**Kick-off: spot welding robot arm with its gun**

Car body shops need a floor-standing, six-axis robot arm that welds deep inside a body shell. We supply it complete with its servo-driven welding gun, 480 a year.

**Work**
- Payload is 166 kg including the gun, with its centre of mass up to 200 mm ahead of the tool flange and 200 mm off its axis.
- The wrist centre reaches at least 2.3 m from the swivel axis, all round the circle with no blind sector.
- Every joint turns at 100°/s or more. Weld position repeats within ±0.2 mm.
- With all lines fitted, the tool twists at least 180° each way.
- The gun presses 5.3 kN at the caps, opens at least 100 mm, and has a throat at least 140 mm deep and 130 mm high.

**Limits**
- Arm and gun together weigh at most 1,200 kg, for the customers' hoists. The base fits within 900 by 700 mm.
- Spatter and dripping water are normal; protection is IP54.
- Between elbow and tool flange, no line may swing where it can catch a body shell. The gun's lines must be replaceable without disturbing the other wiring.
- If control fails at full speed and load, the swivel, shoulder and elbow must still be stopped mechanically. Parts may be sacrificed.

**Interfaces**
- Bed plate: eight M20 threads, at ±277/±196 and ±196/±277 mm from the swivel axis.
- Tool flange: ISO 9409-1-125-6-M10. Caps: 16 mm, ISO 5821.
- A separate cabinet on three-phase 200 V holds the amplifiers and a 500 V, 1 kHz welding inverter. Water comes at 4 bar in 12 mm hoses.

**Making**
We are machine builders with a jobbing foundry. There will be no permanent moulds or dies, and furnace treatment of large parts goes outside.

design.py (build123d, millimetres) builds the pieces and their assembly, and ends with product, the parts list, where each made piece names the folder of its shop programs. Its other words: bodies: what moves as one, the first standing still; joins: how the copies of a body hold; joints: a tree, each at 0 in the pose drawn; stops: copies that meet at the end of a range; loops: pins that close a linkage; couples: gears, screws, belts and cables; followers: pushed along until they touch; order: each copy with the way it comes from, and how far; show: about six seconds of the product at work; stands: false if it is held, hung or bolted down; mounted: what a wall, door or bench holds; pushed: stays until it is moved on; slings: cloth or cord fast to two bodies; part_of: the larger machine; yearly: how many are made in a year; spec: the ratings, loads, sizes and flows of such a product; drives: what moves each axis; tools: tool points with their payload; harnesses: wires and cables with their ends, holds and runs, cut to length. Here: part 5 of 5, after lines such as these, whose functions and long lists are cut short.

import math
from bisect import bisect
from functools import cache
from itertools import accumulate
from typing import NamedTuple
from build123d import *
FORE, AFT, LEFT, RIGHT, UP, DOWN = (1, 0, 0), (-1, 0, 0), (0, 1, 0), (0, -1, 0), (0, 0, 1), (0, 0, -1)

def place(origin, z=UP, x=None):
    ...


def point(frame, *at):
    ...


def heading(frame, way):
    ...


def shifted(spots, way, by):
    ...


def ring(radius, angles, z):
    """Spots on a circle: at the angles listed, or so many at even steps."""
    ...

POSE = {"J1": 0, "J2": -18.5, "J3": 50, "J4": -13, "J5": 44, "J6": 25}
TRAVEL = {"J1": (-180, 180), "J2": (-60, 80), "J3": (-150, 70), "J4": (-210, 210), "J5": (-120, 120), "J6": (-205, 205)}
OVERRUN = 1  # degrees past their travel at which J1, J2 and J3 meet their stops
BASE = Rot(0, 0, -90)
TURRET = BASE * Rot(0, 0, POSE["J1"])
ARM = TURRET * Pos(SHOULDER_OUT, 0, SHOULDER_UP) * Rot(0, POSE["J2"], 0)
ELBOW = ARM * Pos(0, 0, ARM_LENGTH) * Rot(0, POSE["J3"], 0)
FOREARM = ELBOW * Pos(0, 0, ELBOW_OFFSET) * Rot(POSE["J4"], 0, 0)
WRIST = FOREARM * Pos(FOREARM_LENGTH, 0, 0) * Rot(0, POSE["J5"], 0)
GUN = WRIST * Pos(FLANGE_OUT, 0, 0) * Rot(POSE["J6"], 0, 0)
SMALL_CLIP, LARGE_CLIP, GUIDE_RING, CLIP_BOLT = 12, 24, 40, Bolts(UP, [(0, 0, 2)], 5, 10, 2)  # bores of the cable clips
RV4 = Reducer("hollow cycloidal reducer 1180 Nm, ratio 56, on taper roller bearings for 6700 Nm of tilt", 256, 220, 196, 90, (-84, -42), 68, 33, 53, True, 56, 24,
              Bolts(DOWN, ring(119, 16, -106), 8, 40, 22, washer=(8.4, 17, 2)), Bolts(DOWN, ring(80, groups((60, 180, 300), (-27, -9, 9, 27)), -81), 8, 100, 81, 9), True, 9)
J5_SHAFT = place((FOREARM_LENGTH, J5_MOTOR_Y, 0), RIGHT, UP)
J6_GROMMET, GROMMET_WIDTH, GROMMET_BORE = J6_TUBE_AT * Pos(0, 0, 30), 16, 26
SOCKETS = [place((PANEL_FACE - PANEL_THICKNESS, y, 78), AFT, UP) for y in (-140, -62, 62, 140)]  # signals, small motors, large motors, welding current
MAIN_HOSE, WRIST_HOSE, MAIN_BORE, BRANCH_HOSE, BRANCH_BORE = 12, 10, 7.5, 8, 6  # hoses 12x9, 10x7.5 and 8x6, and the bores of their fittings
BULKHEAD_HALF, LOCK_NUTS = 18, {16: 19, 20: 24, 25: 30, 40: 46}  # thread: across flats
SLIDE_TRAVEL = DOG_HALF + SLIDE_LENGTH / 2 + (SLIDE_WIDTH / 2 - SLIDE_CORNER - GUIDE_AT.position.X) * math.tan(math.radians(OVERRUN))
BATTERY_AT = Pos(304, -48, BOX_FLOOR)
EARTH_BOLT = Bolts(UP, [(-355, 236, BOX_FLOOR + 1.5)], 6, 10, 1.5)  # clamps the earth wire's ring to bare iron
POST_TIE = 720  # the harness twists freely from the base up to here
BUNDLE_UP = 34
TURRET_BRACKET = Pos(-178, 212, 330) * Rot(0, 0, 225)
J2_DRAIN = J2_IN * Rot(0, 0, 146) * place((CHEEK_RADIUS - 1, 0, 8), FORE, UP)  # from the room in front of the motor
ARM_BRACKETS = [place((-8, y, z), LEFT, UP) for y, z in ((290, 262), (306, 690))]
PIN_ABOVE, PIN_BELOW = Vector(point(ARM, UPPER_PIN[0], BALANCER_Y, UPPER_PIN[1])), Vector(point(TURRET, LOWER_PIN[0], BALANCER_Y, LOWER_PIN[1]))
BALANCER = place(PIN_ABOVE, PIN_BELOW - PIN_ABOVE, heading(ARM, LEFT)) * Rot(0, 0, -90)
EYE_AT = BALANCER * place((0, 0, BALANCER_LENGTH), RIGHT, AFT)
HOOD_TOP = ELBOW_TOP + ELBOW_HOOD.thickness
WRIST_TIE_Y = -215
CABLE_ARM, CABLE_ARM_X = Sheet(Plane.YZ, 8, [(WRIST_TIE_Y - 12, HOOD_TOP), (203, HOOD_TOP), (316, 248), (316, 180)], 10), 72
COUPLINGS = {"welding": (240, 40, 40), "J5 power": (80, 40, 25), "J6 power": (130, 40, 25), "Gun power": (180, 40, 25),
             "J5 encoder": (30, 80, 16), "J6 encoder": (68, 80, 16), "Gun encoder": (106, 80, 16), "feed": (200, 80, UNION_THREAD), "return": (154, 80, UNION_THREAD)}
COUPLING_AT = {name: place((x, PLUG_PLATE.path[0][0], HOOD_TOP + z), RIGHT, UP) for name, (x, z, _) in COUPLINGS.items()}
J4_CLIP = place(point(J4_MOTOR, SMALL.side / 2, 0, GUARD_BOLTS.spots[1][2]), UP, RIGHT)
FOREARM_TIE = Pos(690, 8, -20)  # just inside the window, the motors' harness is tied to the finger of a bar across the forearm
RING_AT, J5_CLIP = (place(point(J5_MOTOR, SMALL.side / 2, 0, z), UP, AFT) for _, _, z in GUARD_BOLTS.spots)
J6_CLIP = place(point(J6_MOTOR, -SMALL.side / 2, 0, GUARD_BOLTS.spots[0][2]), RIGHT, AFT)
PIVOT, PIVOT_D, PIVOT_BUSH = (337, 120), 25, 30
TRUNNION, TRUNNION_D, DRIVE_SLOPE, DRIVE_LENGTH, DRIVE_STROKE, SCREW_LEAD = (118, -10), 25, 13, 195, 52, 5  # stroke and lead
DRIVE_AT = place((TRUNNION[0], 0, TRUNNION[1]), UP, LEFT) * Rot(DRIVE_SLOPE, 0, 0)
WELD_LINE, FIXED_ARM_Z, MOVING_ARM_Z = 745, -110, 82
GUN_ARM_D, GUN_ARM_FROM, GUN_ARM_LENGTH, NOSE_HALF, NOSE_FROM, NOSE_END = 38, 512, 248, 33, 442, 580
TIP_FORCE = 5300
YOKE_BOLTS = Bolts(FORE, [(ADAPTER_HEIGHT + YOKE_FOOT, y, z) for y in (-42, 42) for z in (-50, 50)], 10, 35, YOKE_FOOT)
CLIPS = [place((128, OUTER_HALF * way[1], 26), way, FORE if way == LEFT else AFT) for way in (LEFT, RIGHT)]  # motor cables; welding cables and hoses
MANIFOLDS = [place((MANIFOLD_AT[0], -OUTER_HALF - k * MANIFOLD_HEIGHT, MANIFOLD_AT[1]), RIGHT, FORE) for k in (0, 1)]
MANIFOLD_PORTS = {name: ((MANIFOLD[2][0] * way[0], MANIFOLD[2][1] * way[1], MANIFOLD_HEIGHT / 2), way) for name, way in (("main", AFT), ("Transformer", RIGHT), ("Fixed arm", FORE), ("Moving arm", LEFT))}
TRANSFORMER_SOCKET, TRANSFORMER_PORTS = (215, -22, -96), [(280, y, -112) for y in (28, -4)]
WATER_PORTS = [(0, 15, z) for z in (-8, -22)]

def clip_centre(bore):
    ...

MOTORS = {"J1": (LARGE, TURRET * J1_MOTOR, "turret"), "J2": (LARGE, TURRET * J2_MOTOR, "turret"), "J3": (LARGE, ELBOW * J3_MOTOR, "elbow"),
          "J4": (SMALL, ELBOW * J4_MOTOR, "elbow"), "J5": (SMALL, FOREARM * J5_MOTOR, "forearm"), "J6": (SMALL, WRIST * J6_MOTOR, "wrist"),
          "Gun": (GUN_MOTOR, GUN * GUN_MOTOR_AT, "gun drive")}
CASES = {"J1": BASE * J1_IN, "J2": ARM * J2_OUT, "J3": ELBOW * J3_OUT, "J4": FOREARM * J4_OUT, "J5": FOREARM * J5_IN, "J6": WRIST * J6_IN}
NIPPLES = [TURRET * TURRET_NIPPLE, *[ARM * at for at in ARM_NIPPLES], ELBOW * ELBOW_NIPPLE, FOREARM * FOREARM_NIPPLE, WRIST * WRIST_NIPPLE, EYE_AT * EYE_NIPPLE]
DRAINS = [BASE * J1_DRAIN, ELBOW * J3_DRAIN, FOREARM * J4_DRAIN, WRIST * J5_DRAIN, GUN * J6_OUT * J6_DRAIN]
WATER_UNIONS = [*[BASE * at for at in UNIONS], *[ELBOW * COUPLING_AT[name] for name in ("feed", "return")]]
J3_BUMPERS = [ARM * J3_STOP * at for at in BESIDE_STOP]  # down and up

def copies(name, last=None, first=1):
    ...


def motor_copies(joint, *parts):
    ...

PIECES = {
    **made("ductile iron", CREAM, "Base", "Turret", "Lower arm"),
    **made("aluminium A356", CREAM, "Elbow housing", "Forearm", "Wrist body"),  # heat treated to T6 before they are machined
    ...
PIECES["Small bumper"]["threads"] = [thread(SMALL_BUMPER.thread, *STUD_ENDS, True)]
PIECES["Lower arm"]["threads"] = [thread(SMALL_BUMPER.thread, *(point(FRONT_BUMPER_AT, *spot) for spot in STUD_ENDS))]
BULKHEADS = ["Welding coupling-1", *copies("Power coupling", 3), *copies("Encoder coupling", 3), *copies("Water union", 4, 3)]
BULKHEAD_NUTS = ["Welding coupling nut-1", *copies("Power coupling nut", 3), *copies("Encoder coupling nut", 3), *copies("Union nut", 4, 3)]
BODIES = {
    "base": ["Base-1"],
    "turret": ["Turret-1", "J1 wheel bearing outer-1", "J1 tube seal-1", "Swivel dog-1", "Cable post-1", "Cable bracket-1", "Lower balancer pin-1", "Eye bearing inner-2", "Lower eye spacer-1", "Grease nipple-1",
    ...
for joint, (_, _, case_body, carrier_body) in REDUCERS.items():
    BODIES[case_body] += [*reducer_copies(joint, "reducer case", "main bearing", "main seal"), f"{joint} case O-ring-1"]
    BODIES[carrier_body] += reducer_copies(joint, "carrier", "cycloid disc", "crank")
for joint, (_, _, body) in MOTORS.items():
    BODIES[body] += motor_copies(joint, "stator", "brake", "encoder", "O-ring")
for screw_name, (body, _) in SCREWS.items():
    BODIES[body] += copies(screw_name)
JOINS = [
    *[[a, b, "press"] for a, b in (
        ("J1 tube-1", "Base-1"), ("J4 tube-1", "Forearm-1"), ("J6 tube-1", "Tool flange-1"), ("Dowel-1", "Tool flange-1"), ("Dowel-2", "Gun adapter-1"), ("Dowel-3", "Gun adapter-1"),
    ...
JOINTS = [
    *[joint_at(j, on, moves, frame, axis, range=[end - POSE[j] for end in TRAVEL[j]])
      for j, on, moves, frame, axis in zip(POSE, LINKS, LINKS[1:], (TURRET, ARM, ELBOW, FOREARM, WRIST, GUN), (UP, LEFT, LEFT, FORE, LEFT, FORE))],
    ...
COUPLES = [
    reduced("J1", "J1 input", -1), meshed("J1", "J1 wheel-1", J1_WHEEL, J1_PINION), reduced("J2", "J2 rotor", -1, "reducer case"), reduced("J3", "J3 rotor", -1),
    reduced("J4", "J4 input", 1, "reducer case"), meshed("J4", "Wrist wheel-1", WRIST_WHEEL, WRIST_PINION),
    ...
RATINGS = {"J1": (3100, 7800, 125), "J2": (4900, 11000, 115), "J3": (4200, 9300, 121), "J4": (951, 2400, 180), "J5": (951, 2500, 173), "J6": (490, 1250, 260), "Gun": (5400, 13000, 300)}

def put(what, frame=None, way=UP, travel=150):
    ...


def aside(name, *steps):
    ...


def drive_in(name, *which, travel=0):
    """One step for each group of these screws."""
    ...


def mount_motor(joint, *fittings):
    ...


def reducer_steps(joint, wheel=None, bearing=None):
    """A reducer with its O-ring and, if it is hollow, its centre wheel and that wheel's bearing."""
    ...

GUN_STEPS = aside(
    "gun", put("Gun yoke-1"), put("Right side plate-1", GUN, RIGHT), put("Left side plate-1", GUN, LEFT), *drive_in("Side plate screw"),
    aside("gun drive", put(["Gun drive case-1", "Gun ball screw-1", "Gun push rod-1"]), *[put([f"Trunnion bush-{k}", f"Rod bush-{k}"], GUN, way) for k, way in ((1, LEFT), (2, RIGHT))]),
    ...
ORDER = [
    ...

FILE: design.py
    aside("turret", put("Turret-1"), put("J1 tube seal-1", TURRET, DOWN), put(copies("Stop dowel", 4, 3), TURRET, DOWN), put("Swivel dog-1", TURRET, DOWN), *drive_in("Dog screw"),
          put("Grease nipple-1", NIPPLES[0]), put("Large grease plug-1", TURRET * J2_DRAIN, UP, 20)),
    put("@turret", TURRET, UP, 250), *drive_in("J1 carrier screw"), *mount_motor("J1"), put("J1 boot-1", BASE), put(["Cable post-1", "Cable bracket-1"], TURRET), *drive_in("Post screw"),
    *drive_in("Turret bracket screw"), put("Large bumper-1", TURRET),
    reducer_steps("J2"),
    aside("balancer", put(["Balancer cylinder-1", "Balancer rod-1"]), put(["Eye bearing inner-1", "Eye bearing outer-1"], ARM, LEFT), put("Circlip-1", ARM, LEFT), put("Upper eye spacer-1", ARM, RIGHT)),
    aside("lower arm", put("Lower arm-1"), *[put(f"Grease nipple-{k + 1}", NIPPLES[k], UP, 20) for k in (1, 2)], put("Ear cap-1", ARM, LEFT), put("Small bumper-1", ARM, DOWN, 50),
          put(copies("Stop dowel", 6, 5), ARM, RIGHT), put("Stop block-1", ARM, RIGHT), *drive_in("J3 stop screw"), *[put(f"Bumper-{k}", at, UP, 20) for k, at in enumerate(J3_BUMPERS, 1)],
          put("@J2 reducer", ARM, RIGHT), *drive_in("J2 case screw"), put("@balancer", BALANCER, UP, 980), put("Upper balancer pin-1", ARM, LEFT), *drive_in("Upper pin screw"),
          put(copies("Cable bracket", 3, 2), ARM, LEFT), *drive_in("Bracket screw")),
    put("@lower arm", ARM, LEFT, 400), *drive_in("J2 carrier screw"), *mount_motor("J2"),
    aside("eye", put("Balancer eye-1"), put(["Eye bearing inner-2", "Eye bearing outer-2"], EYE_AT), put("Circlip-2", EYE_AT), put("Grease nipple-7", NIPPLES[6], UP, 20), put("Lower eye spacer-1", TURRET, RIGHT)),
    put("@eye", BALANCER, UP, 90), *drive_in("Eye screw"), put("Lower balancer pin-1", TURRET, LEFT), *drive_in("Lower pin screw"),
    reducer_steps("J3"), reducer_steps("J4", "Wrist wheel-1", "Wrist wheel bearing {}-1"),
    aside("elbow", put("Elbow housing-1"), put("Grease nipple-4", NIPPLES[3], UP, 20), put("@J3 reducer", ELBOW, LEFT), *drive_in("J3 case screw"),
          put("Wrist tube seal-1", ELBOW, FORE), put("@J4 reducer", ELBOW, FORE), *drive_in("J4 carrier screw")),
    put("@elbow", ELBOW, RIGHT), *drive_in("J3 carrier screw"), *mount_motor("J3"), *mount_motor("J4"),
    put("Elbow cover-1", ELBOW, RIGHT), *drive_in("Elbow cover screw"), put("Elbow hood-1", ELBOW),
    put("Cable arm-1", ELBOW), *drive_in("Cable arm screw"), put("Plug plate-1", ELBOW), *drive_in("Hood screw"), put(BULKHEADS, ELBOW, RIGHT), put(BULKHEAD_NUTS, ELBOW, LEFT),
    put("Large cable clip-2", ELBOW), *drive_in("J4 clip screw"),
    # The arm's harness is laid and tied here, while the base's mouth is open
    aside("panel", put("Connector panel-1"), put(["Signal socket-1", *copies("Panel socket", 3), *copies("Water union", 2)], BASE, AFT), put(copies("Union nut", 2), BASE, FORE), *drive_in("Socket screw")),
    *drive_in("Earth screw", travel=170), put("@panel", BASE, AFT), *drive_in("Panel screw"),
    reducer_steps("J5"),
    aside("forearm", put("Forearm-1"), put("J4 tube-1", FOREARM, AFT), put("Mouth bush-1", FOREARM, AFT, 200), put("Mouth bush-2", FOREARM, AFT),
          put("Grease nipple-5", NIPPLES[4], UP, 20), put(["Pulley bearing inner-1", "Pulley bearing outer-1"], FOREARM, LEFT),
          put("Pulley seal-1", FOREARM, RIGHT), put("@J5 reducer", FOREARM, LEFT), *drive_in("J5 case screw"), put("Pulley key-1", FOREARM * J5_SHAFT, FORE, 12),
          put("Reducer pulley-1", FOREARM, RIGHT), put("Small end washer-4", FOREARM, RIGHT), *drive_in("Pulley screw")),
    put("@forearm", FOREARM, FORE, 200), *[put(f"J4 washer-{k}", CASES["J4"], way, 25) for k, way in enumerate(ring(1, len(RV4.case_bolts.spots), 0), 1)],
    *[put(screw, FOREARM, FORE, 76) for screw in copies("J4 case screw")],
    *mount_motor("J5", put(["Guide ring-1", "Small cable clip-2"], FOREARM), *drive_in("Motor clip screw")),
    {"put": ["Timing belt-1"], "in_place": "wound"},  # hooked slack over the motor's pulley and slid on to the other
    aside("idler", put("Idler eccentric-1"), put(["Idler inner-1", "Idler outer-1"], FOREARM, RIGHT)), put("@idler", FOREARM, RIGHT), *drive_in("Idler screw"),
    put("Belt cover-1", FOREARM, RIGHT), *drive_in("Belt cover screw"),
    reducer_steps("J6", "Wrist wheel-2", "Wrist wheel bearing {}-2"),
    aside("wrist", put("Wrist body-1"), put("Grease nipple-6", NIPPLES[5], UP, 20), put("Wrist tube seal-2", WRIST, FORE), put("@J6 reducer", WRIST, FORE), *drive_in("J6 case screw")),
    put("@wrist", WRIST, LEFT), put(copies("J5 washer", 9), WRIST, LEFT), *drive_in("J5 carrier screw"),
    *mount_motor("J6", put("Small cable clip-3", WRIST, RIGHT), *drive_in("J6 clip screw")),
    aside("flange", put("Tool flange-1"), put("J6 tube-1", GUN, AFT), put("Mouth bush-3", GUN, AFT), put("J6 grommet-1", GUN, FORE), put("Dowel-1", GUN, FORE)),
    put("@flange", GUN, FORE), *drive_in("J6 carrier screw"),
    *[put(f"Grease plug-{k}", at, UP, 15) for k, at in enumerate(DRAINS, 1)],
    put("Gun adapter-1", GUN, FORE), *drive_in("Tool screw"), put(copies("Dowel", 3, 2), GUN, FORE), GUN_STEPS, put("@gun", GUN, FORE),
    *[{"put": [screw], "path": [heading(GUN, move) for move in ((38, 0, 0), (0, 0, 0.6 * z), (0, 3 * y, 0))]} for screw, (_, y, z) in zip(copies("Yoke screw"), YOKE_BOLTS.spots)],
    put("J5 motor guard-1", FOREARM, LEFT, 200), *drive_in("J5 guard screw"), put("J6 motor guard-1", WRIST, LEFT), *drive_in("J6 guard screw"),
    put("Zero cover-1", ELBOW, LEFT, 20), *drive_in("Elbow zero screw"), put("Zero cover-2", FOREARM, LEFT, 20), *drive_in("Forearm zero screw"),
    put("Connector lid-1", BASE, UP, 40), *drive_in("Lid screw"), put("Battery cover-1", BASE, FORE), *drive_in("Battery cover screw")]


# ---------------------------------------------------------------- wiring
# The controller's cabinet holds the servo amplifiers, the welding inverter, the brake outputs, and the stop circuit that cuts them all.
# Rails at the base's sockets:
#   200 V three-phase, an amplifier to each motor: J1 to J3 up to 33 A, J4 to J6 up to 11 A, gun 6 A at rated torque, and 2.5 times that for a moment; U, V, W and earth to the motor's power plug
#   24 V, an output to each brake: 1 A, on the last two pins of the same plug
#   24 V, 0.25 A: through the encoder board's fuse to its converter, which gives 5.1 V, 1 A to the seven encoders, whose serial pairs and screens return the same way; 3.6 V from the battery keeps their counts
#   500 V, 1 kHz, 30 A over the welding cycle: to the transformer, with its earth and two wires from its thermal switch
# The panel is earthed by its sockets' frames, the base by a wire from the welding socket, and each link with a motor by that motor.
# Cooling water, 12 l/min at 4 bar, parts at the gun's manifolds for the transformer and each arm: up the inner tube to the cap, and back round it.

def end(copy, kind, frame, at, out, **ways):
    return {"on": copy, "by": kind, "at": point(frame, *at), "out": heading(frame, out), **{word: heading(frame, way) for word, way in ways.items()}}


def hold(frame, at, along, **held):
    return {**held, "at": point(frame, *at), "along": heading(frame, along)}


def led(frame, *spots):
    return [point(frame, *spot) for spot in spots]


def sleeved(colour, *via):
    return {"via": list(via), "cover": f"{colour} sleeve"}


def panel_end(k, pins, amps, section):
    return {**end("Connector panel-1", f"heavy-duty {pins}", BASE * SOCKETS[k], (0, 0, -6), DOWN, row=FORE), "drawn": f"Panel socket-{k}" if k else "Signal socket-1",
            "keyed": f"coding pins in place {k}" if k else "the only housing of its size", "amps": amps, "mm2": section, "fitted_in_place": True}


def motor_plugs(joint):
    return {f"{joint} power": f"M{MOTORS[joint][0].plug} 6", f"{joint} encoder": "M12 8"}


def motor_ends(joint, **angled):
    motor, frame, _ = MOTORS[joint]
    return {name: {**end(motor_copies(joint, "stator")[0], kind, frame, at, LEFT, **angled), "keyed": f"marked {joint}"}
            for (name, kind), at in zip(motor_plugs(joint).items(), (motor.power_socket, motor.signal_socket))}


def bulkhead_end(copy, kind, frame, way):
    return end(copy, kind, frame, (0, 0, BULKHEAD_HALF * way[2]), way)


def coupling_ends(way, *names):
    plugs = {"welding": "M40 5", **{name: kind for joint in WRIST_AXES for name, kind in motor_plugs(joint).items()}}
    return {f"{name} coupling": {**bulkhead_end(copy, plugs.get(name, "fitting"), ELBOW * at, way), "keyed": f"coded {name}"}
            for (name, at), copy in zip(COUPLING_AT.items(), BULKHEADS) if name in names}


def coupling_runs(held, lengths):
    runs = {name: [f"{name} coupling", length, held] for name, length in lengths.items()}
    return [sleeved("black", *run) if name.endswith(("welding", "power")) else run for name, run in runs.items()]


def power_cores(joint):
    amps = AMPS[joint]
    cores = ((f"{joint}_U", "black", amps), (f"{joint}_V", "brown", amps), (f"{joint}_W", "grey", amps), ("PE", "green-yellow", 0), (f"{joint}_BRAKE+", "red", 1), (f"{joint}_BRAKE-", "blue", 1))
    return [(pin, *core) for pin, core in enumerate(cores, 1)]


def power_wires(joint, start, stop, k=0):
    """Loose fine-stranded wires, which bear far more twist than a cable."""
    return [[net, f"{start}.{6 * k + pin}", f"{stop}.{pin}", f"{CORE_SECTIONS[joint] if pin < 5 else 0.5} mm2 flex {colour}", load] for pin, net, colour, load in power_cores(joint)]


def welding_wires(start, stop):
    cores = (("WELD_U", 16, "black", 30), ("WELD_V", 16, "black", 30), ("PE", 16, "green-yellow", 0), ("THERMAL+", 0.5, "black", 0.1), ("THERMAL-", 0.5, "black", 0.1))
    return [[net, f"{start}.{pin}", f"{stop}.{pin}", f"{section} mm2 flex {colour}", amps] for pin, (net, section, colour, amps) in enumerate(cores, 1)]


def encoder_nets(joint):
    return ["+5V", "GND", f"{joint}_SD+", f"{joint}_SD-", "VBAT", "GND", "SCREEN"]


def encoder_cable(joint, start, stop, k=0, section=0.25):
    """Three twisted pairs and the screen's drain wire."""
    cores = list(zip(encoder_nets(joint), ("red", "black", "green", "yellow", "pink", "grey", "white"), (0.14, 0.14, 0.02, 0.02, 0.001, 0.001, 0)))
    return {"kind": f"7x{section} screened twisted pair robot cable", "from": start, "to": stop,
            "cores": [[net, str(len(cores) * k + pin), str(pin), colour, load] for pin, (net, colour, load) in enumerate(cores, 1)]}


def arm_end(joint, plug):
    return f"{joint} {plug} coupling" if joint in WRIST_AXES else f"{joint} {plug}"


def hose(start, stop, d=MAIN_HOSE):
    return {"kind": "white PU hose", "d": d, "from": start, "to": stop}


AMPS = {"J1": 25, "J2": 33, "J3": 31, "J4": 11, "J5": 10, "J6": 8, "Gun": 6}  # at each axis's rated torque, with 0.86 Nm/A
CORE_SECTIONS = {"J1": 10, "J2": 16, "J3": 16, "J4": 4, "J5": 2.5, "J6": 2.5, "Gun": 1}
WRIST_AXES = ("J5", "J6", "Gun")  # those beyond the plug plate
FINE_CORES = 0.14  # of their encoder cables from there on, which bend tightest
BOARD_PLUGS = {"J2": ("J1", "J2", "J3"), "J3": ("J4", *WRIST_AXES)}  # reference on the board: the axes that it serves
PANEL_NETS = [*2 * ["SUPPLY", "GND"], *[net for joint in MOTORS for net in encoder_nets(joint)[2:4]], *2 * ["SCREEN"]]
WATER_HEADS = [GUN * place((GUN_ARM_FROM, 0, z), FORE, UP) for z in (FIXED_ARM_Z, MOVING_ARM_Z)]
BRACKETS = {"turret": TURRET * TURRET_BRACKET, "low": ARM * ARM_BRACKETS[0], "high": ARM * ARM_BRACKETS[1]}


def manifold_end(k, port):
    return end(f"Water manifold-{k}", "fitting", GUN * MANIFOLDS[k - 1], *MANIFOLD_PORTS[port])


def water_end(k, port):
    return end(f"Water head-{k}", "fitting", WATER_HEADS[k - 1], WATER_PORTS[port], LEFT)


def branch(user, k, far_end, length, *way):
    """A hose from the feed manifold, 1, or to the return manifold, 2."""
    return {"name": f"{user} {('feed', 'return')[k - 1]}", "after": "Yoke screw-4", "ends": {"manifold": manifold_end(k, user), "user": far_end},
            "runs": [["manifold", length, *led(GUN, *way), "user"]], "cables": [hose("manifold", "user", BRANCH_HOSE)]}


# It goes down through the boot and the J1 tube with bare crimp contacts, which are clicked into the panel's inserts at the base's open mouth
ARM_HARNESS = {
    "name": "Arm", "after": "J4 clip screw-1",
    "ends": {
        "small motors": panel_end(1, 24, 16, 4), "large motors": panel_end(2, 18, 40, 16), "welding": panel_end(3, 6, 70, 16),
        "base earth": end("Base-1", "ring M6", BASE, shifted(EARTH_BOLT.spots, DOWN, EARTH_BOLT.grip)[0], RIGHT, row=UP),
        **{name: {**bulkhead_end(f"Water union-{k}", "fitting", WATER_UNIONS[k - 1], DOWN), "after": "Panel screw-1"}  # pushed in from above, before the lid goes on
           for k, name in ((1, "water in"), (2, "water out"))},
        **{f"board {ref}": {"board": "Encoder board-1", "ref": ref, "keyed": f"marked {ref}"} for ref in BOARD_PLUGS},
        **motor_ends("J1", exit=DOWN), **motor_ends("J2"), **motor_ends("J3"), **motor_ends("J4"), **coupling_ends(DOWN, *COUPLINGS)},
    "holds": {
        "tongue": hold(BASE, (-270, 0, 54), (1, 0, 0.15), tie="Harness tongue-1"), "tongue's end": hold(BASE, (-222, -25, 33), (1, 0.05, 0), tie="Harness tongue-1"),
        "battery box": hold(BASE, (225, 17, 88), FORE, tie="Strain relief-1"),
        "post": hold(TURRET, (0, 0, POST_TIE), UP, tie="Cable post-1"), "shoulder": hold(TURRET, (15, -150, 770), (0, -1, -1)),
        **{f"{name} {k}": hold(frame, (x, 2, BUNDLE_UP), FORE, tie=f"Cable bracket-{n}") for n, (name, frame) in enumerate(BRACKETS.items(), 1) for k, x in ((1, -50), (2, 50))},
        "tab": hold(ELBOW, (CABLE_ARM_X + 38, 334, 205), UP, tie="Cable arm-1"), "top": hold(ELBOW, (CABLE_ARM_X + 40, 255, 320), (0, -1, 1), tie="Cable arm-1"),
        "J4 motor": hold(ELBOW * J4_CLIP, clip_centre(LARGE_CLIP), FORE, by="Large cable clip-2")},
    "runs": [
        *[sleeved("black", name, length, "tongue") for name, length in (("small motors", 198), ("large motors", 198), ("welding", 236))],
        ["water in", 126, "tongue"], ["water out", 142, "tongue"], ["welding", 185, "base earth"],
        sleeved("black", "tongue", 335, *led(BASE, (-348, -55, 34), (-312, -98, 34)), "tongue's end", 475, *led(BASE, (40, -40, 50)), "battery box"),
        ["battery box", 110, "board J2"], ["battery box", 120, "board J3"],
        {"via": ["tongue", 1120, *led(BASE, (-160, 25, 74), (-70, 118, 76), (20, 134, 70), (42, 62, 68), (8, 8, 88), (0, 0, 140), (0, 0, 250), (0, 0, 460)), "post"],
         "cover": "braid"},  # loose in a slack braid, to bear the twist
        sleeved("black", "post", 235, *led(TURRET, (5, -25, 790), (10, -90, 810)), "shoulder"),
        sleeved("black", "shoulder", 290, "J1 power"), ["shoulder", 215, "J1 encoder"],
        sleeved("black", "shoulder", 240, *led(TURRET, (35, -200, 670)), "J2 power"), ["shoulder", 335, *led(TURRET, (70, -270, 660)), "J2 encoder"],
        sleeved("black", "post", 800, *led(TURRET, (-30, 3, 800), (-110, 5, 820), (-200, 15, 730), (-270, 50, 520), (-280, 105, 400)), "turret 2"),
        sleeved("white", "turret 2", 100, "turret 1", 805, *led(TURRET, (-40, 330, 385), (150, 360, 420), (260, 340, 570)), "low 1", 100, "low 2", 330, "high 1", 100, "high 2",
                740, *led(ARM, (-55, 355, 930), (-45, 410, 1075), (80, 400, 1095)), "tab"),
        sleeved("black", "tab", 148, "top"),
        *coupling_runs("top", dict(zip(COUPLINGS, (272, 252, 250, 262, 302, 292, 287, 342, 330)))),
        sleeved("black", "top", 355, *led(ELBOW, (95, 180, 398), (20, 110, 400)), "J4 motor"),
        sleeved("black", "J4 motor", 335, *led(ELBOW, (-12, -130, 365), (18, -190, 340)), "J4 power"),
        ["J4 motor", 245, *led(ELBOW, (-22, -110, 372), (-32, -150, 340)), "J4 encoder"],
        sleeved("black", "J4 motor", 310, *led(ELBOW, (-30, -95, 365), (-40, -140, 300)), "J3 power"),
        ["J4 motor", 440, *led(ELBOW, (-30, -115, 365), (-30, -210, 270)), "J3 encoder"]],
    "wires": [*welding_wires("welding", "welding coupling"), ["PE", "welding.6", "base earth.1", "16 mm2 flex green-yellow", 0],
              *[wire for start, joints in zip(("large motors", "small motors"), BOARD_PLUGS.values()) for k, joint in enumerate(joints)
                for wire in power_wires(joint, start, arm_end(joint, "power"), k)]],
    "cables": [
        *[encoder_cable(joint, f"board {ref}", arm_end(joint, "encoder"), k) for ref, joints in BOARD_PLUGS.items() for k, joint in enumerate(joints)],
        hose("water in", "feed coupling"), hose("return coupling", "water out")]}

WRIST_COUPLINGS = {"J5 power": 96, "J6 power": 132, "J5 encoder": 135, "J6 encoder": 137}  # free length to the tie
WRIST_HARNESS = {
    "name": "Wrist", "after": "J6 motor screw-4",
    "ends": {**coupling_ends(UP, *WRIST_COUPLINGS), **motor_ends("J5"), "J5 encoder": motor_ends("J5", exit=UP)["J5 encoder"], **motor_ends("J6", exit=AFT)},
    "holds": {
        "elbow": hold(ELBOW, (CABLE_ARM_X - 27, WRIST_TIE_Y + 17, HOOD_TOP + 4), (-0.1, -1, -0.3), tie="Cable arm-1"),
        "forearm": hold(FOREARM * FOREARM_TIE, (0, 0, 0), FORE, tie="Forearm-1"),
        "J5 motor": hold(FOREARM * J5_CLIP, clip_centre(SMALL_CLIP), AFT, by="Small cable clip-2"),
        "J6 motor": hold(WRIST * J6_CLIP, clip_centre(SMALL_CLIP), AFT, by="Small cable clip-3")},
    "runs": [
        *coupling_runs("elbow", WRIST_COUPLINGS),
        sleeved("black", "elbow", 1165, *led(ELBOW, (-30, -245, 335), (-115, -160, 285), (-135, -45, 225), (-80, -8, 200), (150, -10, 200), (330, -10, 200), (450, -10, 192)), "forearm"),
        sleeved("black", "forearm", 66, "J5 power"), ["forearm", 130, "J5 encoder"],
        sleeved("black", "forearm", 196, *led(FOREARM, (780, 18, 8)), "J5 motor", 450, *led(FOREARM, (1050, 35, 50)), "J6 motor"),
        sleeved("black", "J6 motor", 186, *led(WRIST, (75, 32, 45), (50, 22, 98)), "J6 power"),
        ["J6 motor", 275, *led(WRIST, (72, 38, 48), (25, 36, 82), (-45, 38, 80)), "J6 encoder"]],
    "wires": [wire for joint in WRIST_AXES[:2] for wire in power_wires(joint, f"{joint} power coupling", f"{joint} power")],
    "cables": [encoder_cable(joint, f"{joint} encoder coupling", f"{joint} encoder", section=FINE_CORES) for joint in WRIST_AXES[:2]]}

# It slides free from the elbow to the flange, so that all that length shares the twist of J4 and J6 and gives J5 its slack.
# It wears first, and is changed by itself: the split grommet comes out, and all plugs but the transformer's pass through the tubes.
GUN_COUPLINGS = {"welding": 202, "Gun power": 162, "Gun encoder": 160, "feed": 236, "return": 212}
GUN_HARNESS = {
    "name": "Gun", "after": "Yoke screw-4",
    "ends": {
        **coupling_ends(UP, *GUN_COUPLINGS), **motor_ends("Gun", exit=FORE),
        "transformer": {**end("Transformer-1", "M40 5", GUN, TRANSFORMER_SOCKET, DOWN, exit=RIGHT), "fitted_in_place": True},
        "feed": manifold_end(1, "main"), "return": manifold_end(2, "main")},
    "holds": {
        "elbow": hold(ELBOW, (CABLE_ARM_X + 5, WRIST_TIE_Y - 14, HOOD_TOP + 22), (-1, -0.6, 0), tie="Cable arm-1"),
        "J6 tube": hold(GUN * J6_GROMMET, (0, 0, GROMMET_WIDTH / 2), DOWN, by="J6 grommet-1"),
        "left clip": hold(GUN * CLIPS[0], clip_centre(SMALL_CLIP), FORE, by="Small cable clip-1"),
        "right clip": hold(GUN * CLIPS[1], clip_centre(LARGE_CLIP), AFT, by="Large cable clip-1")},
    "runs": [
        *coupling_runs("elbow", GUN_COUPLINGS),
        sleeved("black", "elbow", 2220, *led(ELBOW, (-65, -260, 390), (-195, -180, 330), (-215, -60, 250), (-105, 0, 220), (150, 6, 217), (330, 6, 217), (450, 0, 226)),
                *led(FOREARM, (690, -34, -8), (872, -16, 37), (1080, -8, 40)), *led(WRIST, (0, -3, 0), (110, 0, 0)), "J6 tube"),
        sleeved("black", "J6 tube", 300, *led(GUN, (-42, 25, 3), (-25, 75, 15), (25, 100, 25)), "left clip"),
        sleeved("black", "left clip", 470, *led(GUN, (190, 80, -15), (160, 90, -95), (40, 110, -160)), "Gun power"),
        ["left clip", 505, *led(GUN, (175, 80, 0), (145, 85, -85), (30, 100, -190), (10, 80, -265)), "Gun encoder"],
        sleeved("black", "J6 tube", 305, *led(GUN, (-42, -25, 3), (-30, -75, 15), (20, -112, 32)), "right clip"),
        sleeved("black", "right clip", 300, *led(GUN, (190, -115, 20), (215, -145, -60)), "transformer"),
        ["right clip", 180, "feed"], ["right clip", 180, "return"]],
    "wires": [*welding_wires("welding coupling", "transformer"), *power_wires("Gun", "Gun power coupling", "Gun power")],
    "cables": [encoder_cable("Gun", "Gun encoder coupling", "Gun encoder", section=FINE_CORES),
               hose("feed coupling", "feed", WRIST_HOSE), hose("return", "return coupling", WRIST_HOSE)]}

HARNESSES = [
    ARM_HARNESS, WRIST_HARNESS, GUN_HARNESS,
    {"name": "Encoder link", "after": "Battery screw-1",
     "ends": {"signals": panel_end(0, 24, 10, 2.5), "board": {"board": "Encoder board-1", "ref": "J4", "keyed": "marked J4"}},
     "holds": {"tongue": hold(BASE, (-250, -20, 21), FORE, tie="Harness tongue-1"), "relief": hold(BASE, (220, 32, 82), FORE, tie="Strain relief-1")},
     "runs": [["signals", 252, "tongue", 498, *led(BASE, (0, -45, 28), (130, 15, 70)), "relief", 110, "board"]],
     "cables": [{"kind": "20x0.14 screened twisted pair cable", "from": "signals", "to": "board",
                 "cores": [[net, str(pin), str(pin), "white", 0.125 if pin < 5 else 0.02] for pin, net in enumerate(PANEL_NETS, 1)]}]},
    {"name": "Battery lead", "after": "Battery screw-1",
     "ends": {"battery": end("Battery-1", "lead", BASE * BATTERY_AT, (10, 18, 22), UP), "board": {"board": "Encoder board-1", "ref": "J1"}},
     "runs": [["battery", 70, "board"]], "wires": [["BAT+", "battery.1", "board.1", "AWG24 red", 0.01], ["GND", "battery.2", "board.2", "AWG24 black", 0.01]]},
    branch("Transformer", 1, end("Transformer-1", "fitting", GUN, TRANSFORMER_PORTS[1], DOWN), 240, (305, -76, -120), (290, -40, -160)),
    branch("Transformer", 2, end("Transformer-1", "fitting", GUN, TRANSFORMER_PORTS[0], DOWN), 320, (310, -95, -125), (295, -35, -185)),
    branch("Fixed arm", 1, water_end(1, 1), 255, (430, -80, -15), (480, -75, -80)), branch("Fixed arm", 2, water_end(1, 0), 290, (440, -100, -10), (500, -90, -80)),
    branch("Moving arm", 1, water_end(2, 1), 290, (345, -80, 95), (440, -82, 110)), branch("Moving arm", 2, water_end(2, 0), 335, (345, -100, 105), (455, -100, 120))]

OPEN = -DRIVE_STROKE

product = {
    "name": "Six-axis spot welding robot with servo X gun",
    "yearly": 480,
    "pieces": PIECES, "bodies": BODIES, "joins": JOINS, "joints": JOINTS, "couples": COUPLES,
    "loops": [{"between": ["balancer rod", "turret"], "at": tuple(PIN_BELOW), "axis": heading(TURRET, LEFT)},
              {"between": ["push rod", "jaw"], "at": point(GUN * DRIVE_AT, 0, 0, DRIVE_LENGTH), "axis": heading(GUN, LEFT)}],
    "followers": [{"joint": "stop slide", "between": ["Stop slide-1", "Swivel dog-1"], "pushed": True}],
    "stops": [*[{"joint": "stop slide", "at": side * SLIDE_TRAVEL, "between": [f"Crush tube-{k}", "Stop guide-1"]} for k, side in ((1, -1), (2, 1))],
              *[{"joint": j, "at": TRAVEL[j][side > 0] + side * OVERRUN - POSE[j], "between": pair}
                for j, side, *pair in (("J2", -1, "Large bumper-1", "Lower arm-1"), ("J2", 1, "Small bumper-1", "Turret-1"),
                                       ("J3", 1, "Bumper-1", "Elbow housing-1"), ("J3", -1, "Bumper-2", "Elbow housing-1"))]],
    "slings": [["Shunt-1", "gun", "jaw"]],  # a limp copper braid, screwed to both, that carries current and never comes taut
    "drives": [{"joint": j, "by": motor_copies(j, "stator", "rotor"), "rated": rated, "peak": peak, "speed": speed, "brake": True} for j, (rated, peak, speed) in RATINGS.items()],
    "tools": [{"on": "Tool flange-1", "at": point(GUN, 0, 0, 0), "payload_kg": 166}],  # the gun's 55 kg are part of this load, not on top of it
    "harnesses": HARNESSES,
    "order": ORDER,
    "show": [{"move": {"Gun": OPEN}, "seconds": 0.4},
             {"move": {"J1": 40, "J2": 55, "J3": -45, "J4": 14, "J5": 5, "J6": 65}, "seconds": 1.3},
             {"move": {"Gun": 0}, "seconds": 0.4}, {"move": {"Gun": OPEN}, "seconds": 0.4},
             {"move": {"J1": -50, "J2": 30, "J3": -60, "J4": 90, "J5": -85, "J6": -60}, "seconds": 1.5},
             {"move": {"Gun": 0}, "seconds": 0.4}, {"move": {"Gun": OPEN}, "seconds": 0.4},
             {"move": {joint: 0 for joint in RATINGS}, "seconds": 1.4}],
    "stands": False, "part_of": "spot welding cell", "mounted": ["Base-1"],
    "spec": {"grams": 1015000,  # 960 kg of robot, and an estimated 55 kg of gun
             "volts": 200, "ip": 54, "mates": [["Tool flange-1", "PCD 125"]],
             "work": [{"drive": "Gun", "by": "motor", "out": "jaw", "travel": 16, "newtons": TIP_FORCE * (WELD_LINE - PIVOT[0]), "rated": RATINGS["Gun"][1]}],  # a weld is squeezed at peak torque
             "flows": [{"of": "water", "bar": 4, "in": point(at * Pos(0, -2, 0), *WATER_PORTS[1]), "out": point(at * Pos(0, -2, 0), *WATER_PORTS[0]), "bore": 3} for at in WATER_HEADS]},
}
